Hi, I'd like you to start on a two-armed humanoid upper body on a rolling stand: two seven-axis arms with five-finger hands, plus a camera head that pans and tilts. It's for robotics labs and for integrators who build it into their own work cells, to teach machines handling jobs by remote control and by recorded demonstrations. Many will fit their own grippers, so each wrist must end in an ISO 9409-1-31.5-4-M5 face. An arm should also come off with hand tools in about ten minutes. I expect 200 a year, and a build cost under €25,000.

Each hand must hold 5 kg still in any pose and reach at least 650 mm from the shoulder to the middle of the palm. It works at benches 900 mm high, on hard indoor floors that are never quite level, and customers won't let us bolt it down. It has to roll through a door 850 mm wide, stand no taller than 1.9 m with its arms down, take up no more than 750 mm front to back, and weigh under 80 kg. It should run two hours away from a socket at an average of 180 W, with everything below 60 V DC. If someone hits the stop or the power dies, the arms must stay where they are. At switch-on it must know where its arms are without a homing run. No cables outside the arms, please; they snag and spoil the recordings.

We have a general machine shop with sheet metal, welding, printing and an electronics bench. Outside we use foundries, forges, moulders, pressing and rubber firms, gear and spring makers, extruders and finishers.

---

**What the arm's reach does to everything else**

1. **Load cases.** From the shoulder to the middle of the grip the links add up to 117 + 233 + 48 + 184 + 72 + 17 + 70 = 741 mm. At full stretch 5 kg gives 5 × 9.81 × 0.741 = 36 N m at the shoulder. The arm's own weight adds about 21, so I estimate 57 N m for the first joint. The same estimate gives 57 N m at the second, 24.5 at the upper arm's twist and at the elbow, and 8.6 at the wrist.

2. **A free stand.** The column stands 276 mm behind the front feet. With 63 kg of robot and 10 kg of load on that line, 73 × 9.81 × 0.276 = 198 N m holds it down, against 2 × 57 = 114 N m from both stretched arms. A base half as deep would hold only 96 N m and fall over. The castors stand closer together: with their wheels trailing inward, 150 mm ahead of the column, they hold 107 N m, which is also too little. So the robot works on four M16 screw feet, which also level it, and the castors only move it with its arms down and empty. In work they hang 5 mm clear of the floor. Each foot needs a switch that keeps the drives off until all four feet carry weight, so that nobody works the robot on its castors. How a foot that turns with its stud is to feel its load, and how the switch's lead gets up to the torso, have to be worked out.

3. **Stand structure.** The rails, beam and column are sawn aluminium profile with slot nuts. A welded steel frame would need a fixture and straightening. The deck is 10 mm steel, which puts weight low down. The 928 mm column sets the shoulders at 1,254 mm. At bench height the grip then reaches √(741² − 354²) = 651 mm forward, 333 mm past the feet.

**Fourteen joints from one layout**

4. **Three sizes.** A single size would put a 94 mm flange at the wrist, in a forearm only 92 mm wide. Three sizes of one layout share drawings, order of assembly and test rig.

| Size | Joints | Motor × ratio, less gear loss | Needed at most | Brake at the joint |
|---|---|---|---|---|
| Large | shoulder, two | 1.25 × 57.5 → 60 N m | 57 | 86 N m |
| Medium | upper-arm twist, elbow | 0.5 × 66.4 → 27.5 N m | 24.5 | 40 N m |
| Small | forearm twist, wrist | 0.1 × 120 → 9.5 N m | 8.6 | 14 N m |

5. **Reducer.** A plain planetary stage with the large size's sun and fixed ring gives 3.7 to 1. Three in a row give 50 to 1, or 52 N m after a sixth is lost, which misses 57. A compound set, with stepped planets running in a fixed ring and an output ring, gives 57.5 to 1 in a set 25 mm long.

6. **Bearings.** A crossed roller bearing carries each output. The second shoulder joint, the elbow and the wrist roll are held from both sides, so each also has a ball bearing at its rear end. That bearing slides on its hub, so only the roller bearing locates the joint.

7. **Holding and knowing position.** Springs close a brake in each joint as soon as its board loses its supply. Two magnet rings, one on the rotor and one on the output, are read together and give the absolute angle, so no homing run is needed.

**Links that hide the cable**

8. **Trunk.** One trunk of power and data runs down each arm through the joints' hollow shafts: 4 mm in a 6 mm sleeve, and 3 mm in a 4 mm sleeve at the wrist. Only at wrist pitch does it hang in a loose loop, at the forearm's open end. Run straight across, the hand's own cable would lie open for 35 mm between the wrist's side plates. So it is sunk in a groove down the front plate and on across the tool flange, with a 5 mm high cheek on each side of its bend, and silicone, which isn't in the model yet, has to keep it in.

9. **Castings.** Shoulder fork, upper arm and forearm are hollow A356 sand castings with 4 mm walls, heat-treated to T6. Milling an upper arm would start from a block of 99 × 96 × 270 mm, or 6.9 kg. Die-casting tools don't pay at 400 of each a year. The cost target settles this.

10. **Elbow.** It folds to 150°. The forearm's axis lies 8 mm behind the elbow's, and the folded forearm lies in a hollow in the upper arm.

11. **Wrist.** Pitch and roll axes meet. A pitch drive on its own axis would add 65 mm to a 58 mm barrel, 123 mm across. Instead it lies in the forearm's bulge and rocks the wrist through a crank of 20 mm and a steel link. At 45° the link carries 9.5 / (0.020 × cos 45°) = 672 N. Its eye has 16 mm² of section there, so 42 MPa. The price is a pitch of only ±45°.

12. **Arm and tool changes.** Each arm slides onto a 56 mm spigot. Two unlike dowels at 21 mm radius carry the torque and allow one position only, six M5 screws hold the arm, and the cable's plug mates by itself. The tool face is the ISO pattern, and the hand bolts to it through an adapter. The face's dowel hole is reamed to 5 H7, as the standard asks; the 5.02 mm reamer that suits our other sliding dowels would leave it 0.008 mm too wide. The adapter's dowel is ground to h6, so that it slides in.

**Torso, supply and head**

13. **Frame and skin.** Milled 8 mm side plates take the arms' loads, tied by floor, shelf, roof and two sheet braces. The skin is two moulded PC-ABS shells with 2.5 mm walls. Either comes off with the arms in place. Smaller covers are printed, since none repays a mould.

14. **Supply.** Thirteen cells in series give 46.8 V, and 54.6 V when charged. A resistor takes what the drives feed back above 57.5 V. At 9 Ah the battery holds 421 Wh, or 2.3 hours at 180 W. The stop opens two switches in series, half a second after the arms are told to slow.

15. **Head.** Two bought servos pan and tilt a stereo camera. One cable loops from head to torso.

**How it is made**

- Sawn and tapped: rails, column. Sawn only: beam. Sawn and drilled: brackets.
- Laser-cut: deck, column cap, braces, front panel.
- Turned and milled: joint housings and shafts, torso plates, shoulder and elbow barrels, wrist.
- Sand-cast, then machined: the three arm links.
- Moulded: chest and back. Printed: head shell and face, covers, cable elbows.
- Bought complete: motors, hands, servos, cameras, battery, computer, castors, feet.
- Bought to our sizes: reducers, roller bearings, brakes, seals.

**Order of assembly and service**

1. Build, run in and calibrate each joint module on the bench.
2. Bolt up the stand.
3. Build the torso frame with both first shoulder joints, computer and power board; set it on the column.
4. Fit neck and head.
5. Build each arm from the wrist up, threading the trunk before each link is closed.
6. Slide the arms on, fit the shells, then the battery and front panel.

The battery charges through a socket on the back. Changing it means four screws in the front panel.

**Check against the brief**

Four things on the robot have to be worked out before release, and the model doesn't have them: the foot switches, the speed guard, a cover for the trunk's loop at the wrist, and a guard or limit for the head's cable.

- Reach 650 mm: met, over 700 to the middle of the palm and 741 to the middle of the grip.
- 5 kg in any pose: to be tested. 57 of 60 N m leaves little for acceleration. The hand's own grip isn't shown: hooked under 5 kg, each of four fingers carries 12.3 N, or 0.47 N m at its first bone's end and 1.08 at its tip, of 0.6 rated. Which grips hold has to be worked out, and a stronger hand chosen if they don't cover every pose.
- Bench of 900 mm: met, the grip reaches 333 mm past the feet at that height.
- Door of 850 mm: met, 751 over castors turned outward.
- Depth 750 mm: met, 656 over the feet.
- Height 1.9 m: met, 1,651 with the head level and about 1.7 m with it tilted.
- Mass 80 kg: 63 estimated; to be weighed.
- Standing free on uneven floors: met at rest on the feet, with 198 N m against 114 and 7 mm left in each foot for levelling; missed in motion and on the castors. In motion only the controller prevents a fall: with 5 kg in each stretched hand it must hold the swing to 45°/s. Before release the robot needs a speed guard, separate from the controller, that cuts the drives above that speed even with empty hands, since it can't tell what they hold. What it measures has to be worked out, since several joints add up to one swing. The brakes' sudden stop must then be tested for tipping. On the castors two stretched, loaded arms tip the robot, and until the feet have their switches nothing keeps the drives off there.
- Two hours: 2.3 by sum; to be tested.
- Under 60 V: 54.6 charged; the 57.5 V clamp is to be tested.
- Arms stay put: brakes exceed the static loads in every joint, and the fingers lock themselves; to be tested.
- No homing run: to be tested.
- No cable outside the arms: missed at the wrist, where the trunk's loop shows in the open arch. It has to be covered before release. The cover must follow the pitch without pinching the loop; its shape, and whether it costs wrist travel, must be tried. The head's cable also loops openly behind the neck, and needs a guard or a limit that keeps raised arms off it.
- Arm off in ten minutes: six screws; to be timed.
- Tool face: met, with four M5 on a 31.5 mm circle, a 20 mm pilot and its dowel hole to 5 H7.
- €25,000: not costed. The shared joint layout, castings, profile, printed covers and bought hands serve it; parts bought to our own sizes work against it. Quotes for all of these have to be added up before release.
- Remote control and recording: computer, Ethernet socket and two stereo cameras are in the model; the operator's controls and the software have still to be worked out.

Other weak spots: wrist pitch and roll can't both be used in full at once, so the controller limits them. The roots of the elbow's rings see an estimated 85 MPa at peak torque, which needs a load test.

design.py (build123d, millimetres) builds the pieces and their assembly, and ends with product, the parts list, where each made piece names the folder of its shop programs. Its other words: bodies: what moves as one, the first standing still; joins: how the copies of a body hold; joints: a tree, each at 0 in the pose drawn; flexible: thin and springy; stops: copies that meet at the end of a range; loops: pins that close a linkage; couples: gears, screws, belts and cables; cables: drawn only; order: each copy with the way it comes from, and how far; show: about six seconds of the product at work; yearly: how many are made in a year; spec: the ratings, loads, sizes and flows of such a product; drives: what moves each axis; tools: tool points with their payload. Part 1 of 5:

FILE: design.py
"""Two-armed humanoid upper body on a rolling stand: two seven-axis arms with five-finger hands, and a pan and tilt camera head."""
import math
from bisect import bisect
from collections import defaultdict
from dataclasses import dataclass
from itertools import accumulate

from build123d import *


# ---------------------------------------------------------------- threads and fits
PITCH = {2: 0.4, 2.5: 0.45, 3: 0.5, 4: 0.7, 5: 0.8, 6: 1, 8: 1.25, 12: 1.75, 16: 2}
CLEAR = {2: 2.4, 2.5: 2.9, 3: 3.4, 4: 4.5, 5: 5.5, 6: 6.6, 8: 9}
CAP_HEAD = {2: 3.8, 2.5: 4.5, 3: 5.5, 4: 7, 5: 8.5, 6: 10, 8: 13}
COUNTERBORE = {2: 4.3, 2.5: 5.1, 3: 6.1, 4: 7.6, 5: 9.2, 6: 11, 8: 14}
KEY = {2: 1.5, 2.5: 2, 3: 2.5, 4: 3, 5: 4, 6: 5, 8: 6}
SLIP, BOND = 0.04, 0.05  # on the diameter: off a pilot, and room for retaining compound
DOWEL_SLIP, DOWEL_PRESS = 0.02, -0.02  # reamers over and under the dowel's size
PIN_PLAY = 0.1  # round the radial dowels that back up the bond of a fixed ring and a brake
RING_PRESS = 0.01  # ball bearings' seats are M7
IDLER_FLOAT = 0.3  # the crossed roller bearing locates a joint, and its idler bearing slides on the hub
LEAD = 0.5  # lead-in chamfer of seats and pilots
EDGE_BREAK = 0.3  # on the cut edges of pieces that are too large to tumble
BEND = 3.15  # cables' bend radius, in diameters
SINK = 0.2  # countersunk heads lie this far under the face

# ---------------------------------------------------------------- stand
FOOT_X, FOOT_Y = 320, 284
RAIL, RAIL_L, RAIL_Z = 80, 500, 107
SLOT_PITCH, SLOT_W, SLOT_LIP, SLOT_DEEP, SLOT_INSIDE = 40, 8.2, 4.5, 12.2, 19  # slot 8 of the 40 series
CORE_M, CORE_D, CORE_TAP = 8, 6.8, 22
BEAM_L, BEAM_Y = 2 * FOOT_X - RAIL, -8
DECK_X, DECK_Y, DECK_T = 714, 190, 10
DECK_AT = 5  # the deck's middle, behind the feet's
DECK_SCREWS = (-220, -160, 160, 220)  # along the cross beam
DECK_Z = RAIL_Z + RAIL + DECK_T
BLOCK_W, BLOCK_L, BLOCK_CORNER, BLOCK_GRIP, BLOCK_CAP_T = 78, 57, 9, 30, 3
BRACKET_LEG, BRACKET_W, BRACKET_T, BRACKET_SLOPE, BRACKET_HOLE = 60, 66, 9, 40, 50
ANGLE_FOOT, ANGLE_HOLE = 35, 24  # the angles before and behind the column
FOOT_M, FOOT_D, FOOT_H, STUD_TOP = 16, 88, 36, 240  # the robot works on its feet; the castors only move it, with its arms down and empty
FOOT_PAD, FOOT_RIM, FOOT_CONE, FOOT_BALL, FOOT_BALL_H = 3, 14, 26, 18, 19
FOOT_TURNS = (RAIL_Z - FOOT_H) / PITCH[FOOT_M]
KNOB_D, KNOB_H, KNOB_HUB, KNOB_TOP, KNOB_TALL = 68, 20, 28, 254, 52
CASTOR_Y, CASTOR_M, CASTOR_STEM, CASTOR_H, CASTOR_TRAIL = 182, 12, 15, 84.5, 24
CASTOR_WASHER = (13, 24, 2.5)
WHEEL_D, WHEEL_W = 63, 24
PAD_W, PAD_L, PAD_T, PAD_HOLES = 76, 96, 15, 72  # plate between castor and rail
COLUMN, COLUMN_L = 90, 928
CAP_T, POST, POST_H, SADDLE_X, SADDLE_Y, SADDLE_T = 5, 70, 44, 126, 104, 12
SADDLE_BOLTS, SADDLE_DOWELS = (104, 72), 84  # 4 x M8 and two 6 mm dowels
DOWEL_SLOT = 2  # the torso's floor takes one dowel in a hole, and the other in a slot that is so much longer
TORSO_Z = DECK_Z + COLUMN_L + CAP_T + POST_H + SADDLE_T

# ---------------------------------------------------------------- torso (heights from its floor)
SHOULDER_X, SHOULDER_Y, SHOULDER_H = 176, -10, 68
FRAME_X, FRAME_FRONT, FRAME_BACK = 78, -56, 44
FLOOR_T, SIDE_T, SHELF_H, SHELF_T, ROOF_H, ROOF_T = 12, 8, 118, 8, 240, 8
FRAME_SCREWS = (-42, -6, 30)  # along the plates' edges
SHELF_NOSE, SHELF_NOSE_W = -138, 124
BRACE_T, BRACE_H, BRACE_WINDOW, BRACE_SCREWS, BRACE_NOTCH = 3, 96, (76, 50), (30, 40), (11, 14)  # two sheets tie the side plates together round the shoulders
RESISTOR, RESISTOR_X, RESISTOR_HOLES = (16, 50, 16), 54, (21.4, 39.7)  # the braking resistor, on the rear brace
SEAT_T, SEAT_STEP = 16.5, 2.5  # limb seat, between side plate and drive, and the step down to its corners
WALL, LAND = 2.5, 0.9  # plastic shells, and their thinnest edge
TORSO_H, TORSO_FRONT = 290, -148
TORSO_BACK, SEAM_Y, SEAM_GAP, SHELL_DRAFT = 95, -46, 1.2, 1  # the seam runs straight, and the shells draw off it fore and aft
SHUT_OFF = 3  # the lean of the openings' edges, along which the mould's halves shut on each other
SHELL_FILLET = 2  # in the shells' inside corners
GATE_H, GATE_POCKET = 110, (10, 0.8)  # the stub of the chest's sprue stands in a pocket in the front panel's back
# height; (x, y) of the front's edge, of the crease, of the flank's end and of the back's edge
TORSO_ROWS = [(2, (44, -118), (83, -48), (84, 46), (62, 76)), (27, (57, TORSO_FRONT), (90, -48), (91, 50), (68, 92)),
              (98, (65, TORSO_FRONT), (92, -50), (93, 52), (70, TORSO_BACK)), (207, (65, TORSO_FRONT), (92, -58), (93, 52), (70, TORSO_BACK)),
              (278, (72, -108), (79, -100), (90, 50), (68, TORSO_BACK)), (TORSO_H, (65, -98), (71, -92), (78, 42), (58, 76))]
BACK_SCREWS_H, CHEST_SCREWS = (SHOULDER_H, 218), 72
FLANK_SCREW, FLANK_EAR, STANDOFF_L = (90, -74, 198), 14, 9  # a screw in each flank of the chest
PANEL_W, PANEL_FOOT_W, PANEL_LOW, PANEL_KNEE, PANEL_TOP, PANEL_T = 124, 108, 30, 98, 207, 2
PANEL_SCREWS = [(-57, 193), (57, 193), (-46, 42), (46, 42)]  # the upper two stand a little further out, beside the battery's door
TRIM_W, TRIM_L, TRIM_FLAP, TRIM_T = 50, 80, 13, 1.5  # up the chest's slope, and on over its top edge
PLINTH, PLINTH_Y = (100, 7), (-70, -30)  # on the top, beside the neck: width and height; front and back
FLANK_STEP, FLANK_STEP_FROM = 1, 188  # from this height the seam's line runs on up the chest's crease, as a step that the mould can draw
BUTTONS, BUTTON_D = [(41, -80), (58, -70)], 10
# The battery's 26 cells of size 21700 stand in seven staggered rows, 99 x 136 x 71, behind its protection board and finger pull
BATTERY, BATTERY_PLAY, BATTERY_PLUG, BATTERY_PLUG_H = (104, 152, 76), 0.4, (28, 8, 14), 30
FOAM, FOAM_FITTED = (60, 30, 6), 4  # on the front panel: it keeps the battery in its socket
BATTERY_FRONT, GUIDE_T, GUIDE_FLOOR, GUIDE_SCREWS = TORSO_FRONT + FOAM_FITTED, 2.5, 2, (-112, -30)
GUIDE_FLARE, DOOR_PLAY = (1, 6), (0.6, 0.2, 1)  # the guide's lead-in; the door's room beside, under and over the battery
SOCKET, SOCKET_SCREWS, SOCKET_BOSS = (36, 10, 20), 32, 6
COMPUTER, COMPUTER_Y, COMPUTER_SCREWS = (116, 46, 106), 46, (90, 36)
POWER_BOARD, POWER_Y, POWER_HOLES, POWER_GAP = (112, 72), -97, (92, 64), 10
WAIST_CAMERA, WAIST_SCREWS = (52, 18, 20), 62
IMU_AT, IMU_SCREWS, EDGE_TAP = (0, FRAME_BACK - 12), 28, 10
STOP_H, FAN, FAN_T, FAN_H, FAN_HOLES, PORTS, PORTS_H, PORTS_SCREWS = 252, 60, 15, 176, 50, (100, 22), 114, 112  # on the back
HEAD_CABLE_AT, HEAD_CABLE_D = (-6, 19), 8
GROMMET_HOLE, GROMMET_WALL, GROMMET_RIM, TIE = 16, 3, 2, (3.6, 1.2, 6.2)  # the bare hole passes a USB-C plug; a cable tie behind each grommet takes the pull
POWER_PLUGS = {"battery": (22, -119), "charger": (-2, -85), "right arm": (-25, -69), "left arm": (25, -69), "right J1": (-50, -75.5), "left J1": (-50, -90), "computer": (36, -89),
               "remote stop": (49, -77), "stop": (49, -90), "buttons": (49, -103), "fan": (-39, -98), "head": (-37, -113), "resistor": (-51, -106)}
PLUG_H, TRUNK_D, WRIST_TRUNK_D, LEAD_D = 10, 4, 3, 2.5

# ---------------------------------------------------------------- head (from the tilt axis)
NECK_Y, TILT_H = -56, 336
SERVO_D, SERVO_L, SERVO_HORN, SERVO_PCD, HORN_PCD, SERVO_SOCKET = 44, 36, 26, 36, 18, 22
NECK_BASE_D, NECK_BASE_T, NECK_W, NECK_CHEEK, NECK_R = 62, 12, 56, 6, 27
STEM_R, STEM_W, STEM_BORE, TONGUE, TONGUE_TOP = 30, 43, 44.4, (-26, 6), 56
CHIN_Y, CHIN_LOW, CHIN_D, CHIN_TOP_D, CHIN_TOP = -22, 31, 70, 100, 68
HEAD_FRONT, BEZEL_T, BEZEL_LUG, EYE_H = -79, 6, 3.7, 96
HEAD_ROWS = [(HEAD_FRONT, 82, 76, 64, 127), (-48, 80, 68, 60, 127), (10, 68, 56, 72, 125), (62, 56, 48, 92, 122)]  # place; half width above and below; underside; top
CROWN = (0.45, 5, 2)  # the raised band along the head's top: its share of the width, its flanks' run, its height
EYE_CAMERA, EYE_SCREWS = (124, 26, 29), 95

# ---------------------------------------------------------------- arm
UPPER_AT, ELBOW_AT, NECK_AT, WRIST_AT, FLANGE_AT = 117, 233, 48, 184, 72  # J2 to ring, to elbow, to forearm, to wrist, to tool flange
COUPLING_D, COUPLING_T, COUPLING_GRIP, COUPLING_TAP, STUB_D, STUB_AT, STUB_SCREW_AT = 56, 20, 10, 9, 66, 50, 9.5  # the coupling inside the stub
COUPLING_KEYS, KEY_R, KEY_L = ((6, 30), (5, 210)), 21, 12  # two dowels (size, angle) carry the torque, and let the arm on one way only
COUPLING_DOWEL_IN, KEY_IN = 4.5, 5.3  # so deep the dowel to J1's output and those to the arm sit in the coupling, clear of the stub's threads
CONNECTOR_D, CONNECTOR_T, CONNECTOR_BODY, CONNECTOR_NOSE, CONNECTOR_SCREWS = 28, 3, (12, 10), (8, 5), 20  # the trunk's plug and socket in the coupling
PLUG_OUTLET, PLUG_SLOT = (6, 7, 9), (7, 24)  # the plug's side outlet: diameter, depth behind its flange, reach; the slot that it and its lead drop into: width, length
CAST_WALL, DRAFT = 4, 1.5
CHEEK_GAP, CHEEK_WEB, CHEEK_PLATE, CHEEK_T = 1.2, 6, 9, 12  # outward from a drive's end: inner face, web, plate, outer face
CHEEK_BORE, CHEEK_RECESS, CHEEK_PCD, CABLE_GROOVE = 52, 70, 60, 10
CHEEK_DOWEL, CHEEK_DOWELS = (4, 8), (30, 150, 210)  # they carry a drive plate's torque into its cheek, and let it on one way only
PLATE_SLOT, PLATE_SLOT_FLOOR = 6, 2  # the trunk's way out of the hollow shaft, through a drive plate
STOP_MARGIN, STOP_PLAY = 4, 0.4  # the twist axes' end stops lie so many degrees beyond their ranges
PRY_NOTCH = (8, 1.5)  # under the tip of each cheek cover
MAGNET = (6, 2)  # three under each cheek cover and elbow cap cling to the screws' heads
PANEL_TIP_AT, PANEL_TIP_R = 32, 23  # the lower end of the fork's flat cheek
FORK_R, FORK_FLOOR, FORK_OUTER, FORK_INNER = 42, 8, 41, 50  # cheek radius; floor; the side walls end this far under the axis
FORK_HOLLOW = 60  # the cheeks are solid down to here
FORK_ROWS = [(-46, 48, 60, 5), (-10, 48, 60, 5), (30, 48, 59, 4.6), (62, 48, 56, 3.6), (92, 46, 49, 2.5), (UPPER_AT, 45, 45, 2)]  # depth; half width; half depth; fullness
ARM_D, RING_T, RING_GAP = 90, 4.5, 0.8
UPPER_ROWS = [(RING_T + RING_GAP, 45, 45, 2), (32, 45, 47, 2.4), (64, 45, 48, 2.8), (120, 44, 47, 3.1), (170, 44, 44, 4), (205, 46, 41, 6), (ELBOW_AT + 4, 46, 38, 6)]
ELBOW_R, ELBOW_EDGE, ELBOW_CAP_D, ELBOW_CAP_T, GROOVE_LEAN = 42, 2.5, 78, 1.8, 25
ELBOW_CAP_GAP = 0.3  # under a cap's rim, so that its magnets seat first
ELBOW_PAD, ELBOW_GROOVE = (24, 56), (38, 64)  # inside, where a ring joins the wall: radius and place; the cable's groove runs out between these
ROOT_T, ROOT_FILLET, ROOT_LEAN = 7, 12, 10  # each ring's gusset: thickness, front fillet, lean of its back edge
ROOT_FADE, ROOT_FRONT = (46, 94), 62  # it fades into the wall between these heights over the elbow's axis, and its front edge ends at this one
INSERT_NOTCH = (47, 57)  # the scoop's lining clears the gussets: degrees from its middle, and length
CAST_FILLET = 3
ELBOW_SEAM = 0.6  # round the barrel's middle; a step, since the barrel is one piece
SCOOP_R, SCOOP_LEAN, SCOOP_SHIFT, SCOOP_BAR, SCOOP_LIP, SCOOP_SCREWS = 50, 30, 7, 100, 152, 22  # the hollow that the folded forearm lies in
SCOOP_EDGE = 32  # on the flanks the casting ends square, so far from the scoop's axis
ELBOW_NECK, ELBOW_BLEND, ELBOW_FOOT_D, ELBOW_FOOT_T = (-23, 36), 5.5, 70, 5  # the neck's front and back, over the round foot
ELBOW_OFFSET = 8  # the forearm's axis lies behind the elbow's, so that it folds to 150 degrees
FOREARM_ROWS = [(1, 36, 36, 2), (24, 36, 36, 2.1), (50, 39, 38, 2.4), (78, 44, 43, 2.8), (102, 46, 44, 3), (130, 45, 43, 3), (156, 45, 40, 2.9), (WRIST_AT, 44, 37, 3), (WRIST_AT + 32, 43, 35, 3)]
LINK_L, LINK_W, LINK_EYE, LINK_T, LINK_BUSH = 76, 6, 16, 4, (10, 12)  # 670 N at the rated torque, 1200 N at the peak
LINK_M, LINK_SUNK, LINK_GAP, LINK_HEAD = 4, 1, 0.25, (13, 1)  # each pin stands in a recess, and a screw through it clamps it there
CRANK_R, CRANK_T = 20, 5.5
CRANK_X, WEB_T, CROSS_FLAT = 24, 7, 19
EAR_X, EAR_R, ARCH, YOKE_SWEEP = 35.5, 27, (34.5, 28), 49.3
HATCH_W, HATCH_L, HATCH_X, HATCH_SCREWS = 63, 90, 37, 76  # the covers over J6
TRUNNION, TRUNNION_M, TRUNNION_PILOT, EAR_GAP, EAR_LIP = (15, 24, 5), 6, 9, 1.2, 1.5  # the ears are machined on both sides
YOKE_W, YOKE_T, TOOL_T, TOOL_TAP, YOKE_SCREWS = 56, 5.5, 10, 9, 40
YOKE_WAIST = (50, 20, 150)  # the plates pass the forearm's ears there when the wrist is both pitched and rolled: width, below the axis, radius
YOKE_GROOVE = (4, 3.8, 64)  # the hand's cable, in the front plate: width, depth, length
TOOL_GROOVE = (4.2, 9, 6, 5)  # and on in the tool flange: depth; then width, length and height over the two cheeks beside its bend
TOOL_PCD, TOOL_PILOT, TOOL_DOWEL = 31.5, 20, 5  # ISO 9409-1-31.5-4-M5
TOOL_REAM = 0.01  # the face's dowel hole is 5 H7, from 5.000 to 5.012
ADAPTER_D, ADAPTER_T, ADAPTER_FLOOR, HAND_D = 58, 17, 9, 44
HAND_KEY, HAND_KEY_R = (3, 8), 12  # a dowel that lets the hand on one way only

# ---------------------------------------------------------------- hand (from the adapter's end)
KNUCKLES = [(-27, 88), (-9, 91), (9, 88), (27, 82)]  # across the palm, down
PALM_ROWS = [(0, 21, 21, 2), (16, 20, 22, 2.2), (36, 17, 33, 3), (56, 15, 37, 3.5), (73, 12, 37, 4)]
FINGER_L, TIP_L, FINGER_W, FINGER_R = 38, 50, 15, 8
FINGER_CRANK, FINGER_PHASE = 5.5, 130  # the crossed link
THUMB_AT, THUMB_OUT, THUMB_DROP = (9, -21, -28), 20, 30
GRASP = (25, 70)  # the middle of what the fingers hold: out of the palm, and down

# ---------------------------------------------------------------- the pose, in degrees from the hanging arm
POSE = {"right": dict(pitch=-3.4, roll=5, twist=18, elbow=14.5, forearm=-33, wrist_pitch=0, wrist_roll=0, fingers=(7, 10, 12, 12), swing=10, thumb=8),
        "left": dict(pitch=-3.4, roll=5, twist=18, elbow=14, forearm=-20, wrist_pitch=0, wrist_roll=0, fingers=(8, 8, 6, 4), swing=0, thumb=12)}
RANGE = dict(pitch=(-150, 180), roll=(-15, 180), twist=(-148, 148), elbow=(-15, 150), forearm=(-90, 90), wrist_pitch=(-45, 45), wrist_roll=(-90, 90),
             finger=(0, 80), swing=(0, 90), thumb=(0, 55), pan=(-90, 90), tilt=(-45, 60))
# Each range is that of one axis alone: the controller holds the wrist's roll to 70 degrees at 10 of pitch, 50 at 20, 40 at 30 and 25 at 45, and keeps the arms off torso and column
CASTOR_TURN = {(-1, 1): 200, (-1, -1): 70, (1, -1): 170, (1, 1): 180}


# ---------------------------------------------------------------- drives
@dataclass(frozen=True)
class Drive:
    """A hollow joint module. z = 0 is the output face, and z runs to the rear"""
    name: str
    case: float
    length: float
    flange: float
    seat_at: float  # the flange's back
    mount: tuple  # circle, thread, count
    roller: tuple  # crossed roller bearing: bore, outside, width
    retainer_t: float
    clamp: tuple  # the retainer's screws: circle, thread, count, length
    output: tuple  # circle, thread, count
    pilot: float
    carrier_m: float
    dowel: float
    gears: tuple  # the reducer's length, and its output ring's plate
    teeth: tuple  # module; sun; planet at the fixed ring, and at the output ring
    planets: int
    pin: tuple  # three of these key the fixed ring and the brake: size, length
    brake: tuple  # thickness of the magnet with its armature, of the disc, and of the end plate
    seals: tuple  # on the rotor's shaft, behind the gears and before them: bore, outside, width
    motor: tuple  # outside, stack, over the windings, stator bore, air gap, rotor bore, bare rim
    slots: int
    poles: int
    ball: tuple  # rotor bearings
    tube: tuple
    sleeve: tuple  # the cable's sleeve: bore, and where it starts
    cores: tuple  # the trunk's: diameter, and how many lie side by side in each of two layers
    socket: tuple  # the mouth of the board's inner socket
    idler: tuple
    board: tuple  # diameter, thickness, screw circle, thread, room above
    cap: tuple  # the end cap's rim, width and depth; its lugs' height, thickness and width; its window's width
    notch: float  # lets the trunk's plug in
    stop: tuple  # end stop: the pin's size and length, its radius, its angles
    wrist: bool  # the wrist's drives have a smaller board and trunk
    rated: float
    peak: float
    speed: float

    nose = 1  # the output stands proud of the housing
    clamp_gap = 0.2  # under the retainer, so that its screws bear on the narrowest roller bearing too
    shoulder = (3, 2)  # behind the roller bearing's outer ring: height, thickness
    ring_rim = 2.2  # whole metal between the fixed ring's teeth and its pins' holes
    shield_t = 1.5  # the front shield's web
    shield_m = 2  # the rear shield's screws
    lip = 1  # behind a ball bearing's outer ring
    seal_lip = 0.5  # that a shaft seal is pressed against
    wave_t = 0.8  # working height of the washer that preloads the rotor's bearings
    play = 0.4  # between what turns and what stands
    magnet_gap = 0.75  # between the encoders' two rings
    pad_t = 0.5
    pilot_deep = 2
    lid_t = 2
    bell = 1.8  # the bore's mouth, where the trunk bends
    flange_at = property(lambda d: d.nose + d.mount[1] + 0.2)  # the mounting screws' heads lie in the retainer
    flange_t = property(lambda d: d.seat_at - d.flange_at)
    roller_at = property(lambda d: d.nose + d.retainer_t)
    gear_at = property(lambda d: d.roller_at + d.roller[2])
    shield_at = property(lambda d: d.gear_at + d.gears[0])
    plate_end = property(lambda d: d.gear_at + d.gears[1])
    row = property(lambda d: (d.shield_at - d.plate_end - 2.8) / 2)  # the planets' face width at each ring
    rows_at = property(lambda d: (d.plate_end + 1.3, d.plate_end + 1.7 + d.row))
    rings = property(lambda d: (d.teeth[1] + 2 * d.teeth[2], sum(d.teeth[1:])))  # teeth of the fixed ring, and of the output ring
    carrier_ratio = property(lambda d: 1 + d.rings[0] / d.teeth[1])
    ratio = property(lambda d: d.carrier_ratio / (1 - d.rings[0] * d.teeth[3] / (d.rings[1] * d.teeth[2])))
    ring_d = property(lambda d: d.roller[1] - 2)
    ring_at = property(lambda d: d.rows_at[1] - 0.1)
    skirt_bore = property(lambda d: d.teeth[0] * (d.rings[0] + 2.5) + 0.6)  # just outside the teeth's roots
    skirt_end = property(lambda d: d.shield_at + d.ring_rim + 1.5 * d.pin[0])
    shield_tap = property(lambda d: 1.5 * d.shield_m + 1)
    shield_d = property(lambda d: d.rear_d - 2 * SLIP)
    ball_seat = property(lambda d: d.ball[1] - RING_PRESS)
    ball_hub = property(lambda d: d.ball[1] + 4)
    hub_d = property(lambda d: d.roller[0] + 4)
    seal = property(lambda d: (d.hub_d, d.hub_d + 6, d.retainer_t - 1.5))  # on the output
    wave_at = property(lambda d: d.shield_at + d.seal_lip + d.seals[0][2])
    front_ball_at = property(lambda d: d.wave_at + d.wave_t)
    brake_at = property(lambda d: d.shield_at + d.shield_t)
    disc_at = property(lambda d: d.brake_at + d.brake[0])
    disc_d = property(lambda d: d.motor[3] - 1.4)
    disc_seat = property(lambda d: (d.ball[0] + 6, d.ball[0] + 3))  # on the shaft: diameter, and across its two flats
    collar_d = property(lambda d: d.motor[5] + 2)  # the rotor's stop
    rotor_at = property(lambda d: d.brake_at + sum(d.brake) + d.play)
    stack_at = property(lambda d: d.rotor_at + 2)
    rotor_end = property(lambda d: d.stack_at + d.motor[1] + 2)
    coil_at = property(lambda d: d.stack_at - (d.motor[2] - d.motor[1]) / 2)
    rear_at = property(lambda d: d.coil_at + d.motor[2] + 1)
    rear_d = property(lambda d: d.motor[0] + 1)
    board_top = property(lambda d: d.length - d.lid_t - d.board[4])
    board_at = property(lambda d: d.board_top - d.board[1])
    rear_end = property(lambda d: d.board_at - d.pad_t)
    magnet_end = property(lambda d: d.rear_end - 1)
    magnet_at = property(lambda d: d.magnet_end - 4)
    magnet_d = property(lambda d: d.ball[1] + 2)
    output_magnet_d = property(lambda d: 11.4 if d.wrist else 15)  # its rim runs under its sensor
    recess_d = property(lambda d: d.magnet_d + (3 if d.wrist else 6))  # in the rear shield, round the magnet rings
    rear_ball_at = property(lambda d: d.magnet_at - d.ball[2])
    cap_d = property(lambda d: d.rear_d + 2 * d.cap[0])
    boss_d = property(lambda d: 2 * d.board[3] + 0.5)  # under the board's screws
    board_bore = property(lambda d: d.tube[1] + 1)
    plug = property(lambda d: (0, d.board[0] / 2 - 4.5, d.board_top + (1.5 if d.wrist else 2.1)))  # where the trunk cable leaves its plug
    sun_seat = property(lambda d: d.ball[0] - 1)
    lead_r = property(lambda d: min(d.motor[0] / 2 - 5, d.board[0] / 2 - 3.5))  # where the motor's leads pass the rear shield
    lead_d = property(lambda d: 3.3 if d.wrist else 4.6)
    lead_slot = property(lambda d: 12 if d.wrist else 17)
    motor_plug = property(lambda d: (0, -12.3 if d.wrist else -21, d.board_top + 1))
    carrier_sunk = property(lambda d: max(d.carrier_m + 0.8, 4))
    phase = property(lambda d: 0 if d.output[2] == 6 else 45)
    half = property(lambda d: d.length / 2)


# Each rating is the motor's torque times the ratio, less a sixth (a fifth in the small size) for the gears: 57.5, 66.4 and 120 to 1
LARGE = Drive("Large", case=76, length=90, flange=94, seat_at=9.5, mount=(84, 4, 6), roller=(50, 66, 8), retainer_t=5, clamp=(80, 3, 12, 8), output=(40, 5, 6), pilot=24, carrier_m=4, dowel=4,
              gears=(18, 6), teeth=(0.8, 26, 22, 20), planets=4, pin=(3, 10), brake=(10.8, 1.7, 1.5), seals=((15, 21, 3), (13, 19, 3)),
              motor=(70, 18, 28, 51, 0.6, 40, 2), slots=18, poles=20, ball=(15, 24, 5), tube=(10, 8), sleeve=(6, 3.8), cores=(1.3, 3), socket=(-10.5, 5.8), idler=(30, 37, 4),
              board=(57, 1.6, 49, 2.5, 7.4), cap=(1, 2, 6.5, 4.5, 6, 18), notch=18, stop=(), wrist=False, rated=60, peak=100, speed=250)
MEDIUM = Drive("Medium", case=66, length=77, flange=82, seat_at=9.5, mount=(74, 3, 6), roller=(40, 56, 8), retainer_t=4.5, clamp=(70, 3, 12, 8), output=(31, 4, 6), pilot=20, carrier_m=3, dowel=3,
               gears=(15, 5), teeth=(0.6, 29, 25, 23), planets=4, pin=(3, 10), brake=(10.2, 1.5, 1.3), seals=((15, 21, 3), (13, 19, 3)),
               motor=(60, 10, 19, 43, 0.6, 33, 1.8), slots=18, poles=20, ball=(15, 24, 5), tube=(10, 8), sleeve=(6, 3.8), cores=(1.3, 3), socket=(-10.5, 5.8), idler=(30, 37, 4),
               board=(57, 1.6, 49, 2.5, 7.4), cap=(1, 2, 6.5, 4.5, 6, 18), notch=18, stop=(5, 12, 36.5, (90, 270)), wrist=False, rated=27.5, peak=60, speed=360)
SMALL = Drive("Small", case=45, length=65, flange=58, seat_at=7.5, mount=(51, 2.5, 4), roller=(25, 41, 8), retainer_t=4, clamp=(49, 2.5, 8, 6), output=(19, 3, 4), pilot=12, carrier_m=2.5, dowel=2.5,
              gears=(11.3, 4), teeth=(0.4, 35, 25, 24), planets=6, pin=(2, 6), brake=(6.7, 0.9, 0.9), seals=((12, 16, 2.5), (10, 14, 2.5)),
              motor=(40, 8, 15.2, 25.5, 0.4, 17, 1.5), slots=12, poles=14, ball=(12, 18, 4), tube=(7, 5), sleeve=(4, 5), cores=(1.1, 2), socket=(-7.3, 0), idler=(17, 23, 4),
              board=(39, 1.2, 33, 2, 5.2), cap=(0.8, 1.5, 5, 3.5, 5, 12), notch=14, stop=(3, 10, 24.5, (90,)), wrist=True, rated=9.5, peak=17, speed=400)
SUN_FLAT = 0.5
J1_X = FRAME_X + SEAT_T + LARGE.seat_at  # the shoulder drives' output faces
J6_AT = WRIST_AT - LINK_L  # under the forearm's top

# ================================================================ ways of building
UP, DOWN = (Align.CENTER, Align.CENTER, Align.MIN), (Align.CENTER, Align.CENTER, Align.MAX)
X, Y, Z = Vector(1, 0, 0), Vector(0, 1, 0), Vector(0, 0, 1)
CUT = Mode.SUBTRACT


def sin(degrees):
    return math.sin(math.radians(degrees))


def cos(degrees):
    return math.cos(math.radians(degrees))


def frame(point, z, y=None):
    """A place whose z axis points along z. For a hole or a screw, z points out of the material."""
    return Plane(point, x_dir=None if y is None else Vector(y).cross(Vector(z)), z_dir=z).location


def bolt_circle(pcd, count, z=0, out=1, phase=0):
    return [frame((pcd / 2 * cos(phase + 360 * k / count), pcd / 2 * sin(phase + 360 * k / count), z), Z * out) for k in range(count)]


def round_about(d, count, z=0, phase=0):
    ways = [Vector(cos(phase + 360 * k / count), sin(phase + 360 * k / count), 0) for k in range(count)]
    return [frame(way * (d / 2) + Z * z, way) for way in ways]


def corners(dx, dy, z=0, out=1, at=(0, 0)):
    return [frame((at[0] + i * dx / 2, at[1] + j * dy / 2, z), Z * out) for i in (-1, 1) for j in (-1, 1)]


def on(place, frames):
    return [place * f for f in frames]


def deeper(frames, depth):
    return [f * Pos(0, 0, -depth) for f in frames]


def chamfered(points):
    """An outline of (r, z); a third number chamfers that corner."""
    out = []
    for before, here, after in zip(points[-1:] + points[:-1], points, points[1:] + points[:1]):
        corner = Vector(*here[:2])
        out += [corner + (Vector(*p[:2]) - corner).normalized() * here[2] for p in (before, after)] if len(here) > 2 else [corner]
    return [(p.X, p.Y) for p in out]


def face_of(points, plane=Plane.XY):
    return plane * Face(Wire.make_polygon([(u, v, 0) for u, v in points]))


def turn(profile, mode=Mode.ADD):
    revolve(face_of(chamfered(profile), Plane.XZ), Axis.Z, mode=mode)


def box(x, y, z, mode=Mode.ADD):
    with Locations((sum(x) / 2, sum(y) / 2, sum(z) / 2)):
        Box(abs(x[1] - x[0]), abs(y[1] - y[0]), abs(z[1] - z[0]), mode=mode)


def boss(frames, d, height, mode=Mode.ADD):
    with Locations(*frames):
        Cylinder(d / 2, height, align=UP, mode=mode)


def hole(frames, d, depth, above=0):
    boss(deeper(frames, depth), d, depth + above, CUT)


def cone(frames, top, low, depth):
    with Locations(*frames):
        Cone(low / 2, top / 2, depth, align=DOWN, mode=CUT)


def seat(frames, d, depth):
    """A bore with its lead-in."""
    hole(frames, d, depth)
    cone(frames, d + 2 * LEAD, d, LEAD)


def spigot(place, d, height):
    with Locations(place):
        Cylinder((d - SLIP) / 2, height - LEAD, align=UP)
        with Locations((0, 0, height - LEAD)):
            Cone((d - SLIP) / 2, (d - SLIP) / 2 - LEAD, LEAD, align=UP)


def tapped(frames, m, depth, above=0):
    """A blind thread, drilled three pitches deeper."""
    hole(frames, m, depth, above)
    hole(frames, round(m - PITCH[m], 2 if m < 4 else 1), depth + 3 * PITCH[m])


def counterbored(frames, m, sunk, depth, above=0):
    hole(frames, CLEAR[m], depth)
    hole(frames, COUNTERBORE[m], sunk, above)


def countersunk(frames, m, depth, above=0):
    top = 2.24 * m + 2 * SINK
    hole(frames, CLEAR[m], depth)
    cone(frames, top, CLEAR[m], (top - CLEAR[m]) / 2)
    if above:
        boss(frames, top, above, CUT)


def section(x, across, high, n, slope):
    """An oval across X, n for how full it is; both halves lean in from the parting by the draft."""
    edges = []
    for way in (1, -1):
        lean, turns = slope * high, [k * math.pi / 400 for k in range(401)]
        rise = [abs(math.sin(t)) ** (2 / n) if 0 < k < 400 else 0 for k, t in enumerate(turns)]
        fine = [Vector(x, (across - lean * r) * math.copysign(abs(math.cos(t)) ** (2 / n), math.cos(t)), way * high * r) for t, r in zip(turns, rise)]
        run = [0, *accumulate((b - a).length for a, b in zip(fine, fine[1:]))]
        spots = [(bisect(run, s := run[-1] * k / 12) - 1, s) for k in range(1, 12)]
        points = [fine[0], *(fine[i] + (fine[i + 1] - fine[i]) * ((s - run[i]) / (run[i + 1] - run[i])) for i, s in spots), fine[-1]]
        tangents = [Vector(0, -lean, end * way * high).normalized() * (run[-1] / 12) for end in (1, -1)]
        edges.append(Edge.make_spline(points, tangents, parameters=list(range(13)), scale=False))
    return Wire(edges)


def row_at(rows, depth):
    """The row at any depth, on curves that pass through the given rows and never overshoot them."""
    rates = [[(v - u) / (b[0] - a[0]) for u, v in zip(a, b)] for a, b in zip(rows, rows[1:])]
    slopes = [rates[0], *([2 * p * q / (p + q) if p * q > 0 else 0 for p, q in zip(a, b)] for a, b in zip(rates, rates[1:])), rates[-1]]
    k = min(max(bisect([r[0] for r in rows], depth) - 1, 0), len(rows) - 2)
    h = rows[k + 1][0] - rows[k][0]
    t = min(max((depth - rows[k][0]) / h, 0), 1)
    return [(1 + 2 * t) * (1 - t) ** 2 * a + t * (1 - t) ** 2 * h * p + t * t * (3 - 2 * t) * b + t * t * (t - 1) * h * q for a, b, p, q in zip(rows[k], rows[k + 1], slopes[k], slopes[k + 1])]


def limb(rows, pull, wall=0, start=None, end=None, draft=DRAFT):
    """A smooth solid that hangs down z through rows (depth, half width, half depth, fullness), parted square to pull; with wall, the room inside it."""
    start, end = rows[0][0] if start is None else start, rows[-1][0] if end is None else end
    plane, wires = Plane((0, 0, 0), x_dir=-Z, z_dir=pull), []
    for k in range(14):
        depth = start + (end - start) * k / 13
        _, wide, deep, n = row_at(rows, depth)
        across, high = (deep, wide) if pull == X else (wide, deep)
        wires.append(plane * section(depth, across - wall, high - wall, n, math.tan(math.radians(draft))))
    return Solid.make_loft(wires)


# ================================================================ standard parts
def make_cap_screw(m, length):
    with BuildPart() as screw:
        turn([(0, -length), (m / 2, -length, 0.12 * m), (m / 2, 0), (CAP_HEAD[m] / 2, 0), (CAP_HEAD[m] / 2, m, 0.1 * m), (0, m)])
        with BuildSketch(Plane.XY.offset(m)):
            RegularPolygon(KEY[m] / 2, 6, major_radius=False)
        extrude(amount=-0.55 * m, mode=CUT)
    return screw.part


def make_countersunk_screw(m, length):
    with BuildPart() as screw:
        turn([(0, -length), (m / 2, -length, 0.1 * m), (m / 2, -0.62 * m), (1.12 * m, 0), (0, 0)])
        with BuildSketch():
            RegularPolygon(0.32 * m, 6, major_radius=False)
        extrude(amount=-0.44 * m, mode=CUT)
    return screw.part


def make_button_screw(m, length):
    with BuildPart() as screw:
        turn([(0, -length), (m / 2, -length, 0.12 * m), (m / 2, 0), (0.95 * m, 0), (0.95 * m, 0.08 * m), (0.86 * m, 0.22 * m), (0.65 * m, 0.42 * m), (0.38 * m, 0.55 * m), (0, 0.55 * m)])
        with BuildSketch(Plane.XY.offset(0.55 * m)):
            RegularPolygon(0.3 * m, 6, major_radius=False)
        extrude(amount=-0.35 * m, mode=CUT)
    return screw.part


def make_tapping_screw(d, length):
    with BuildPart() as screw:
        turn([(0, -length), (0.1 * d, -length), (d / 2, 0.8 * d - length), (d / 2, 0), (0.95 * d, 0), (0.95 * d, 0.45 * d), (0.62 * d, 0.83 * d), (0, 0.83 * d)])
        with Locations(Pos(0, 0, 0.83 * d), Pos(0, 0, 0.83 * d) * Rot(0, 0, 90)):
            Box(d, 0.22 * d, 0.45 * d, align=DOWN, mode=CUT)
    return screw.part


def make_dowel(d, length):
    with BuildPart() as dowel:
        turn([(0, 0), (d / 2, 0, 0.1 * d), (d / 2, length, 0.1 * d), (0, length)])
    return dowel.part


def make_ring(bore, outside, width):
    """A plain ring on z = 0: a bush, a sleeve, an insert."""
    with BuildPart() as ring:
        Cylinder(outside / 2, width, align=UP)
        Hole(bore / 2)
    return ring.part


def make_nylon_insert_nut():
    with BuildPart() as nut:
        with BuildSketch():
            RegularPolygon(3.5, 6, major_radius=False)
        extrude(amount=3.5)
        Cylinder(3.4, 5, align=UP)
        Hole(2)
    return nut.part


def make_magnet():
    with BuildPart() as magnet:
        turn([(0, 0), (MAGNET[0] / 2, 0, 0.15), (MAGNET[0] / 2, MAGNET[1], 0.15), (0, MAGNET[1])])
    return magnet.part


def make_insert():
    with BuildPart() as insert:
        Cylinder(2, 4, align=DOWN)
        Hole(1.5)
    return insert.part


def make_ball_inner(bore, outside, width):
    with BuildPart() as ring:
        r = bore / 2 + 0.16 * (outside - bore)
        turn([(bore / 2, 0, 0.15), (r, 0), (r, width), (bore / 2, width, 0.15)])
    return ring.part


def make_ball_outer(bore, outside, width):
    """The outer ring with its balls and shields."""
    with BuildPart() as ring:
        r, land = bore / 2 + 0.16 * (outside - bore) + 0.05, outside / 2 - 0.14 * (outside - bore)
        turn([(r, 0.3), (land, 0.3), (land, 0), (outside / 2, 0, 0.15), (outside / 2, width, 0.15), (land, width), (land, width - 0.3), (r, width - 0.3)])
    return ring.part


def make_slot_nut(m):
    """Drop-in nut for slot 8; its shoulders bear on z = 0, and the slot runs along x."""
    with BuildPart() as nut:
        with BuildSketch(Plane.YZ):
            Polygon((-6.75, 0), (-6.75, -4), (-4.35, -6.4), (4.35, -6.4), (6.75, -4), (6.75, 0), (3.9, 0), (3.9, 1.2), (-3.9, 1.2), (-3.9, 0), align=None)
        extrude(amount=11, both=True)
        Hole(m / 2)
    return nut.part


# ================================================================ stand
def profile_outline(side):
    """A square profile with two slots a side: its outline and its voids."""
    a, slot = side / 2, []
    for u in (-SLOT_PITCH / 2, SLOT_PITCH / 2):
        half = [(SLOT_W / 2 + 0.8, 0), (SLOT_W / 2, 0.8), (SLOT_W / 2, SLOT_LIP), (SLOT_INSIDE / 2, SLOT_LIP), (SLOT_INSIDE / 2, SLOT_LIP + 3), (SLOT_W / 2 + 0.7, SLOT_DEEP)]
        slot += [(u - w, d - a) for w, d in half] + [(u + w, d - a) for w, d in half[::-1]]
    edge = slot + [(a - 4 + 4 * sin(t), 4 - a - 4 * cos(t)) for t in (0, 22.5, 45, 67.5, 90)]
    arm = [(-7.5, 3 - a), (7.5, 3 - a), (7.5, SLOT_DEEP - a), (13, SLOT_DEEP + 5 - a), (13, -15), (15, -13)]
    corner = [(a - 7.8, 7.8 - a), (a - 7.8, 2.6 - a), (a - 4, 2.6 - a), (a - 2.6, 4 - a), (a - 2.6, 7.8 - a)]
    turned = lambda points, t: [(round(x * cos(t) - y * sin(t), 3), round(x * sin(t) + y * cos(t), 3)) for x, y in points]
    quarters = (0, 90, 180, 270)
    middle = [p for t in quarters for p in turned([(-13, SLOT_DEEP + 5 - a), (-7.5, SLOT_DEEP - a)] + arm, t)]
    return [p for t in quarters for p in turned(edge, t)], [middle, *(turned(corner, t) for t in quarters)]


def core_holes(z, out):
    return corners(SLOT_PITCH, SLOT_PITCH, z, out)


def make_profile(side, length, tapped_ends):
    outline, voids = profile_outline(side)
    with BuildPart() as profile:
        with BuildSketch():
            Polygon(*outline, align=None)
            for void in voids:
                Polygon(*void, align=None, mode=CUT)
            with GridLocations(SLOT_PITCH, SLOT_PITCH, 2, 2):
                Circle(CORE_D / 2, mode=CUT)
        extrude(amount=length)
        if tapped_ends:
            hole(core_holes(0, -1) + core_holes(length, 1), CORE_M, CORE_TAP)
    return profile.part


def make_rail():
    return make_profile(RAIL, RAIL_L, True)


def make_cross_beam():
    return make_profile(RAIL, BEAM_L, False)


def make_column():
    return make_profile(COLUMN, COLUMN_L, True)


BRACKET_OUTLINE = [(0, 1), (1, 0), (BRACKET_LEG, 0), (BRACKET_LEG, BRACKET_T), (BRACKET_SLOPE, BRACKET_T), (BRACKET_T, BRACKET_SLOPE), (BRACKET_T, BRACKET_LEG), (0, BRACKET_LEG)]
BRACKET_VOID = [(7, 7), (BRACKET_SLOPE - 7, 7), (7, BRACKET_SLOPE - 7)]
BRACKET_FOOT = [frame((BRACKET_HOLE, BRACKET_T, s * SLOT_PITCH / 2), Y, Z) for s in (-1, 1)]
BRACKET_BACK = [frame((BRACKET_T, BRACKET_HOLE, s * SLOT_PITCH / 2), X, Z) for s in (-1, 1)]


def make_bracket():
    with BuildPart() as bracket:
        with BuildSketch():
            Polygon(*BRACKET_OUTLINE, align=None)
            Polygon(*BRACKET_VOID, align=None, mode=CUT)
        extrude(amount=BRACKET_W / 2, both=True)
        hole(BRACKET_FOOT + BRACKET_BACK, CLEAR[8], BRACKET_T)
    return bracket.part


ANGLE_OUTLINE = [(0, 1), (1, 0), (ANGLE_FOOT, 0), (ANGLE_FOOT, BRACKET_T), (BRACKET_T + 4, BRACKET_T), (BRACKET_T, BRACKET_T + 4), (BRACKET_T, BRACKET_LEG), (0, BRACKET_LEG)]
ANGLE_HOLES = [frame((ANGLE_HOLE, BRACKET_T, s * SLOT_PITCH / 2), Y, Z) for s in (-1, 1)]


def make_column_angle():
    with BuildPart() as angle:
        with BuildSketch():
            Polygon(*ANGLE_OUTLINE, align=None)
        extrude(amount=BRACKET_W / 2, both=True)
        hole(ANGLE_HOLES + BRACKET_BACK, CLEAR[8], BRACKET_T)
    return angle.part


DECK_TO_RAILS = [frame((i * (FOOT_X + j * SLOT_PITCH / 2), DECK_AT + j * (DECK_Y / 2 - 22), DECK_T), Z, X) for i in (-1, 1) for j in (-1, 1)]
DECK_TO_BEAM = [frame((x, BEAM_Y + j * SLOT_PITCH / 2, DECK_T), Z, Y) for x in DECK_SCREWS for j in (-1, 1)]
DECK_TO_COLUMN = corners(SLOT_PITCH, SLOT_PITCH, 0, -1, (0, BEAM_Y))
DECK_BRACKETS = corners(COLUMN + 2 * BRACKET_HOLE, SLOT_PITCH, DECK_T, 1, (0, BEAM_Y)) + corners(SLOT_PITCH, COLUMN + 2 * ANGLE_HOLE, DECK_T, 1, (0, BEAM_Y))


def make_deck():
    with BuildPart() as deck:
        with BuildSketch():
            with Locations((0, DECK_AT)):
                RectangleRounded(DECK_X, DECK_Y, 10)
        extrude(amount=DECK_T)
        chamfer(deck.edges().filter_by(Plane.XY), EDGE_BREAK)
        countersunk(DECK_TO_RAILS + DECK_TO_BEAM + DECK_TO_COLUMN, 8, DECK_T)
        hole(DECK_BRACKETS, 8, DECK_T)
    return deck.part


BLOCK_SCREWS = [frame((i * SLOT_PITCH / 2, BLOCK_L, j * SLOT_PITCH / 2), Y) for i in (-1, 1) for j in (-1, 1)]
BLOCK_FOOT = FOOT_Y - RAIL_L / 2


def make_corner_block():
    """Closes a rail's end at y = 0, and carries a foot."""
    with BuildPart() as block:
        with BuildSketch():
            with Locations((0, BLOCK_L / 2)):
                Rectangle(BLOCK_W, BLOCK_L)
        extrude(amount=RAIL / 2, both=True)
        fillet(block.edges().filter_by(Axis.Z).group_by(Axis.Y)[-1], BLOCK_CORNER)
        counterbored(BLOCK_SCREWS, 8, BLOCK_L - BLOCK_GRIP, BLOCK_L)
        hole([frame((0, BLOCK_FOOT, RAIL / 2), Z)], FOOT_M, RAIL / 2)
        hole([frame((0, BLOCK_FOOT, -RAIL / 2), -Z)], FOOT_M + 1, RAIL / 2)
    return block.part


def make_block_cap():
    with BuildPart() as cap:
        box((BLOCK_CORNER - BLOCK_W / 2, BLOCK_W / 2 - BLOCK_CORNER), (BLOCK_L, BLOCK_L + BLOCK_CAP_T), (-RAIL / 2, RAIL / 2))
        chamfer(cap.edges().filter_by(Axis.Z).group_by(Axis.Y)[-1], BLOCK_CAP_T - 0.2)
        boss(deeper(BLOCK_SCREWS, 8), COUNTERBORE[8] + 0.09, 8)
        hole(deeper(BLOCK_SCREWS, 0.5), COUNTERBORE[8] - 2.4, 8)
    return cap.part


PAD_SCREWS = [frame((s * SLOT_PITCH / 2, s * PAD_HOLES / 2, 0), -Z, X) for s in (-1, 1)]


def make_castor_pad():
    with BuildPart() as pad:
        with BuildSketch():
            RectangleRounded(PAD_W, PAD_L, 6)
        extrude(amount=PAD_T)
        countersunk(PAD_SCREWS, 8, PAD_T)
        hole([frame((0, 0, 0), -Z)], CASTOR_M, PAD_T)
    return pad.part


def make_castor_stem():
    with BuildPart() as stem:
        turn([(0, CASTOR_STEM), (CASTOR_M / 2, CASTOR_STEM, 1), (CASTOR_M / 2, 0), (5, 0), (5, -4), (21, -4), (21, -7), (5, -7), (5, -14.2), (9, -14.2), (9, -17), (0, -17)])
        with BuildSketch():
            RegularPolygon(11, 6, major_radius=False)
        extrude(amount=-4)
    return stem.part


CASTOR_AXLE = Vector(-CASTOR_TRAIL, 0, WHEEL_D / 2 - CASTOR_H)


def make_castor_fork():
    with BuildPart() as fork:
        turn([(5.05, -7.1), (23, -7.1, 2), (23, -14.1), (5.05, -14.1)])
        for side in (-1, 1):
            with BuildSketch(Plane.XZ.offset(side * (WHEEL_W / 2 + 2))):
                Polygon((-18, -12), (CASTOR_AXLE.X - 9, CASTOR_AXLE.Z), (CASTOR_AXLE.X + 7, CASTOR_AXLE.Z - 5), (12, -32), (17, -12), align=None)
                with Locations((CASTOR_AXLE.X, CASTOR_AXLE.Z)):
                    Circle(9.5)
            extrude(amount=side * 2.5)
            boss([frame(CASTOR_AXLE + Y * side * (WHEEL_W / 2 + 4.5), Y * side)], 12, 4)
        boss([frame(CASTOR_AXLE - Y * (WHEEL_W / 2 + 2), Y)], 8, WHEEL_W + 4)
    return fork.part


def make_castor_wheel():
    with BuildPart() as wheel:
        half = [(4.05, WHEEL_W / 2 + 1.8), (9, WHEEL_W / 2 + 1.8), (10, 6), (18, 6), (19, WHEEL_W / 2), (WHEEL_D / 2 - 8, WHEEL_W / 2), (WHEEL_D / 2 - 8, 4), (WHEEL_D / 2 - 5, 4)]
        turn(half + [(r, -z) for r, z in half[::-1]])
    return wheel.part


def make_castor_tyre():
    with BuildPart() as tyre:
        Cylinder(WHEEL_D / 2, WHEEL_W)
        fillet(tyre.edges().filter_by(GeomType.CIRCLE), 5)
        Hole(WHEEL_D / 2 - 8)
        Cylinder(WHEEL_D / 2 - 5, 8, mode=CUT)
    return tyre.part


def make_foot():
    """The stud, with its ball and the hexagon above it."""
    with BuildPart() as foot:
        turn([(0, FOOT_BALL_H), (5.5, FOOT_BALL_H), (5.5, FOOT_H - 7), (FOOT_M / 2, FOOT_H - 7), (FOOT_M / 2, STUD_TOP, 1.5), (0, STUD_TOP)])
        with Locations((0, 0, FOOT_BALL_H)):
            Sphere(FOOT_BALL / 2)
        with BuildSketch(Plane.XY.offset(FOOT_H)):
            RegularPolygon(11, 6, major_radius=False)
        extrude(amount=-7)
    return foot.part

def make_foot_base():
    r = FOOT_D / 2
    with BuildPart() as base:
        turn([(0, FOOT_PAD), (r, FOOT_PAD, 1), (r, FOOT_RIM, 1), (r - 4, FOOT_RIM), (r - 5, FOOT_RIM - 4), (20, FOOT_RIM - 2), (13, FOOT_CONE, 1), (0, FOOT_CONE)])
        for turned in range(0, 180, 60):
            with BuildSketch(Plane.XZ.rotated((0, 0, turned))):
                Polygon((3 - r, FOOT_PAD + 2), (r - 3, FOOT_PAD + 2), (r - 3, FOOT_RIM - 0.5), (12, FOOT_CONE - 1.5), (-12, FOOT_CONE - 1.5), (3 - r, FOOT_RIM - 0.5), align=None)
            extrude(amount=2, both=True)
        with Locations((0, 0, FOOT_BALL_H)):
            Sphere(FOOT_BALL / 2 + 0.05, mode=CUT)
    return base.part


def make_foot_pad():
    with BuildPart() as pad:
        Cylinder(FOOT_D / 2 - 1.5, FOOT_PAD, align=UP)
    return pad.part


KNOB_THREAD = STUD_TOP - KNOB_TOP + KNOB_TALL


def make_knob():
    with BuildPart() as knob:
        with BuildSketch(Plane.XY.offset(KNOB_TALL - KNOB_H)):
            Circle(KNOB_D / 2)
        extrude(amount=KNOB_H)
        fillet(knob.edges().filter_by(GeomType.CIRCLE), 6)
        with PolarLocations(KNOB_D / 2 + 8, 8):
            Cylinder(10.5, KNOB_TALL, align=UP, mode=CUT)
        Cone(KNOB_HUB / 2 - 1, KNOB_HUB / 2 + 1, KNOB_TALL - KNOB_H, align=UP)
        hole([frame((0, 0, 0), -Z)], FOOT_M, KNOB_THREAD + 3)
    return knob.part


def make_lock_nut():
    with BuildPart() as nut:
        with BuildSketch():
            RegularPolygon(12, 6, major_radius=False)
        extrude(amount=8)
        turn([(FOOT_M / 2, 0), (14.5, 0, 2.5), (14.5, 8, 2.5), (FOOT_M / 2, 8)], Mode.INTERSECT)
    return nut.part


def make_column_cap():
    with BuildPart() as cap:
        with BuildSketch():
            RectangleRounded(COLUMN, COLUMN, 4)
        extrude(amount=CAP_T)
        hole(core_holes(CAP_T, 1), CLEAR[8], CAP_T)
    return cap.part


def make_post():
    with BuildPart() as post:
        with BuildSketch():
            RectangleRounded(POST, POST, 3)
            Circle(17, mode=CUT)
        extrude(amount=POST_H)
        hole(core_holes(POST_H, 1), CLEAR[8], POST_H)
    return post.part


def saddle_dowels(z, out):
    return [frame((s * SADDLE_DOWELS / 2, 0, z), Z * out) for s in (-1, 1)]


def make_saddle():
    with BuildPart() as saddle:
        with BuildSketch():
            RectangleRounded(SADDLE_X, SADDLE_Y, 6)
        extrude(amount=SADDLE_T)
        countersunk(core_holes(SADDLE_T, 1), 8, SADDLE_T)
        countersunk(corners(*SADDLE_BOLTS, 0, -1), 8, SADDLE_T)
        hole(saddle_dowels(SADDLE_T, 1), 6 + DOWEL_PRESS, SADDLE_T)
    return saddle.part


# ================================================================ joint modules, in three sizes
def mount_holes(d, z, out=-1):
    return bolt_circle(d.mount[0], d.mount[2], z, out, d.phase)


def output_holes(d, z=0, out=-1):
    return bolt_circle(d.output[0], d.output[2], z, out, d.phase)


def carrier_screws(d, z=0):
    return bolt_circle(d.output[0], d.output[2] // 2, z, -1, 30 if d.output[2] == 6 else 0)


def carrier_pins(d, z=0, out=-1):
    """The first of these holes also takes the next link's dowel."""
    return bolt_circle(d.output[0], d.output[2] // 2, z, out, 90)


def shield_screws(d, diameter):
    return round_about(diameter, 3, (d.rear_at + d.rear_end) / 2, 60)


def clamp_screws(d, z):
    """They draw the retainer onto the roller bearing's outer ring."""
    return bolt_circle(d.clamp[0], d.clamp[2], z, -1, 180 / d.clamp[2])


def cap_screws(d, diameter):
    return round_about(diameter, 3, d.length - (d.cap[1] + d.cap[2] - 0.5) / 2, 60)


def ring_pins(d):
    """They key the fixed ring to the housing, through its skirt and clear of its teeth, and go on into the brake's magnet."""
    return round_about(d.case - SLIP, 3, d.shield_at + d.ring_rim + d.pin[0] / 2)


def stop_pins(d, z):
    """Holes in retainer and flange; a twist axis has a pin in one of them."""
    return [bolt_circle(2 * d.stop[2], 1, z, -1, angle)[0] for angle in d.stop[3]] if d.stop else []


def board_screws(d, z):
    return bolt_circle(d.board[2], 3, z)


def housing_profile(d):
    """The roller bearing goes in from the front, and all else from the rear, each up to its own step."""
    stator, ring, case, rim = (d.motor[0] + BOND) / 2, d.ring_d / 2, (d.case - SLIP) / 2, d.length - d.cap[1]
    coils, land, land_end = d.motor[0] / 2 - d.motor[6] + 0.9, d.roller[1] / 2 - d.shoulder[0], d.gear_at + d.shoulder[1]
    round_coils = [(coils, d.stack_at), (coils, d.skirt_end), (ring, d.skirt_end, 0.3)] if coils > ring else [(ring, d.stack_at)]
    return [(d.roller[1] / 2, d.flange_at, 0.3), (d.flange / 2, d.flange_at, 0.2), (d.flange / 2, d.seat_at, 0.3), (case, d.seat_at), (case, d.length, LEAD),
            (d.cap_d / 2, d.length, 0.3), (d.cap_d / 2, rim), (d.rear_d / 2, rim, 0.3), (d.rear_d / 2, d.rear_at), (stator, d.rear_at), (stator, d.stack_at), *round_coils,
            (ring, d.ring_at), (ring - 0.5, d.ring_at), (ring - 0.5, land_end), (land, land_end), (land, d.gear_at), (d.roller[1] / 2, d.gear_at)]


def housing_screws(d):
    """The countersunk holes round the case: places, thread, depth."""
    case = d.case - SLIP
    return [(shield_screws(d, case), d.shield_m, 3.2), (cap_screws(d, case), d.board[3], 3.2)]


def make_housing(d):
    with BuildPart() as housing:
        turn(housing_profile(d))
        hole(mount_holes(d, d.flange_at), CLEAR[d.mount[1]], d.flange_t)
        hole(clamp_screws(d, d.flange_at), d.clamp[1], d.flange_t)
        for screw_row in housing_screws(d):
            countersunk(*screw_row)
        hole(ring_pins(d), d.pin[0] + DOWEL_PRESS, d.pin[1])
        if d.stop:
            hole(stop_pins(d, d.flange_at), d.stop[0] + DOWEL_PRESS, d.flange_t)
        box((-d.notch / 2, d.notch / 2), (d.rear_d / 2 - 2, d.case), (d.board_at, d.length), CUT)
    return housing.part


def retainer_profile(d):
    _, seal, wide = d.seal
    back, pilot, lip = d.flange_at - d.clamp_gap, (d.roller[1] - SLIP) / 2, seal / 2 - 0.8
    return [(seal / 2, d.nose, 0.3), (d.flange / 2, d.nose, LEAD), (d.flange / 2, back, 0.2), (pilot, back), (pilot, d.roller_at, 0.2),
            (lip, d.roller_at), (lip, d.nose + wide), (seal / 2, d.nose + wide)]


def make_retainer(d):
    """A bolted flange that keeps the halves of the roller bearing's outer ring shut, and holds the output's seal."""
    with BuildPart() as retainer:
        turn(retainer_profile(d))
        countersunk(clamp_screws(d, d.nose), d.clamp[1], d.retainer_t)
        hole(mount_holes(d, d.nose), COUNTERBORE[d.mount[1]], d.retainer_t)
        if d.stop:
            hole(stop_pins(d, d.nose), d.stop[0] + DOWEL_SLIP, d.retainer_t)
    return retainer.part


def make_lip_seal(bore, outside, width):
    """Its lip points up z. Drawn as it is sold: its rim is squeezed by 0.1, its lip by 0.2."""
    r, out, third = bore / 2, outside / 2 + 0.1, (outside - bore) / 6
    with BuildPart() as seal:
        turn([(r + third, 0), (out, 0), (out, width), (out - third, width), (out - third, 0.8), (r + 1.3 * third, 0.8), (r + 0.7 * third, width - 0.2), (r - 0.2, width - 0.6)])
    return seal.part


def flange_profile(d):
    end = d.gear_at - 0.2
    return [(d.pilot / 2, 0, LEAD), (d.hub_d / 2, 0, LEAD), (d.hub_d / 2, d.roller_at), (d.roller[0] / 2, d.roller_at), (d.roller[0] / 2, end, LEAD),
            ((d.tube[0] + BOND) / 2, end, 0.3), ((d.tube[0] + BOND) / 2, d.pilot_deep + 3), (d.tube[1] / 2, d.pilot_deep + 3), (d.tube[1] / 2, d.pilot_deep, d.bell), (d.pilot / 2, d.pilot_deep)]


def make_output_flange(d):
    """In the small size, the next link's screws pass on into the reducer's output ring, and so clamp the roller bearing too."""
    with BuildPart() as flange:
        turn(flange_profile(d))
        hole(output_holes(d), CLEAR[d.output[1]] if d.wrist else d.output[1], d.gear_at)
        counterbored(carrier_screws(d), d.carrier_m, d.carrier_sunk, d.gear_at)
        hole(carrier_pins(d), d.dowel + DOWEL_SLIP, d.gear_at)
    return flange.part


def tube_profile(d):
    start, r = d.pilot_deep + 3, d.tube[0] / 2
    return [(d.tube[1] / 2, start), (r, start, 0.3), (r, d.magnet_end, 0.3), (d.tube[1] / 2, d.magnet_end, 0.3)]


def make_wire_tube(d):
    with BuildPart() as tube:
        turn(tube_profile(d))
    return tube.part


def make_cable_sleeve(d):
    """Lines the wire tube, where the trunk twists."""
    with BuildPart() as sleeve:
        Cylinder((d.tube[1] - BOND) / 2, d.magnet_end - d.sleeve[1], align=UP)
        Hole(d.sleeve[0] / 2)
    return sleeve.part


def make_cable_bush(d, trunk):
    """Grips the trunk where it runs straight through J1's board. Drawn as it is sold: the hole squeezes it by 0.1."""
    r = d.board_bore / 2
    with BuildPart() as bush:
        turn([(trunk / 2, -d.board[1] - 0.6), (r + 0.1, -d.board[1] - 0.6, 0.4), (r + 0.1, 0), (r + 0.5, 0), (r + 0.5, 1, 0.3), (trunk / 2, 1, 0.5)])
    return bush.part


def elbow_channel(d):
    """The cores' way through a trunk elbow: width, thickness, mean radius, and height over the board where it leaves."""
    core, abreast = d.cores
    thick = 2 * core + 0.1
    return abreast * core + 0.1, thick, BEND * core + core / 2, thick / 2 + 0.3


def make_trunk_elbow(d):
    """Stands in the board's hole, and turns the trunk's bare cores from the hollow shaft toward x, to their socket; they are bonded in it, which keeps their twist from the plug."""
    wide, thick, radius, high = elbow_channel(d)
    r, low, top = d.board_bore / 2 - 0.1, -d.board[1] - 0.6, high + thick / 2 + 0.9
    with BuildPart() as elbow:
        turn([(0, low), (r, low, 0.3), (r, 0), (r + 0.8, 0), (r + 0.8, top, 0.3), (0, top)])
        with BuildSketch(Plane.XZ):
            with Locations((radius, high - radius)):
                Circle(radius + thick / 2)
                Circle(radius - thick / 2, mode=CUT)
        extrude(amount=wide / 2, both=True, mode=CUT)
        box((r - 0.5, r + 1), (-wide / 2, wide / 2), (0, high + thick / 2), CUT)
    return elbow.part


def front_shield_profile(d):
    z, hub, r, bore, seal = d.shield_at, d.ball_hub / 2, (d.skirt_bore - BOND) / 2, (d.ball[1] + DOWEL_SLIP) / 2, d.seals[0][1] / 2
    end = d.front_ball_at + d.ball[2]
    return [(seal - 0.7, z), (r, z), (r, d.brake_at), (hub, d.brake_at), (hub, end, 0.3), (bore, end, 0.3), (bore, d.wave_at), (seal, d.wave_at, 0.2), (seal, z + d.seal_lip), (seal - 0.7, z + d.seal_lip)]
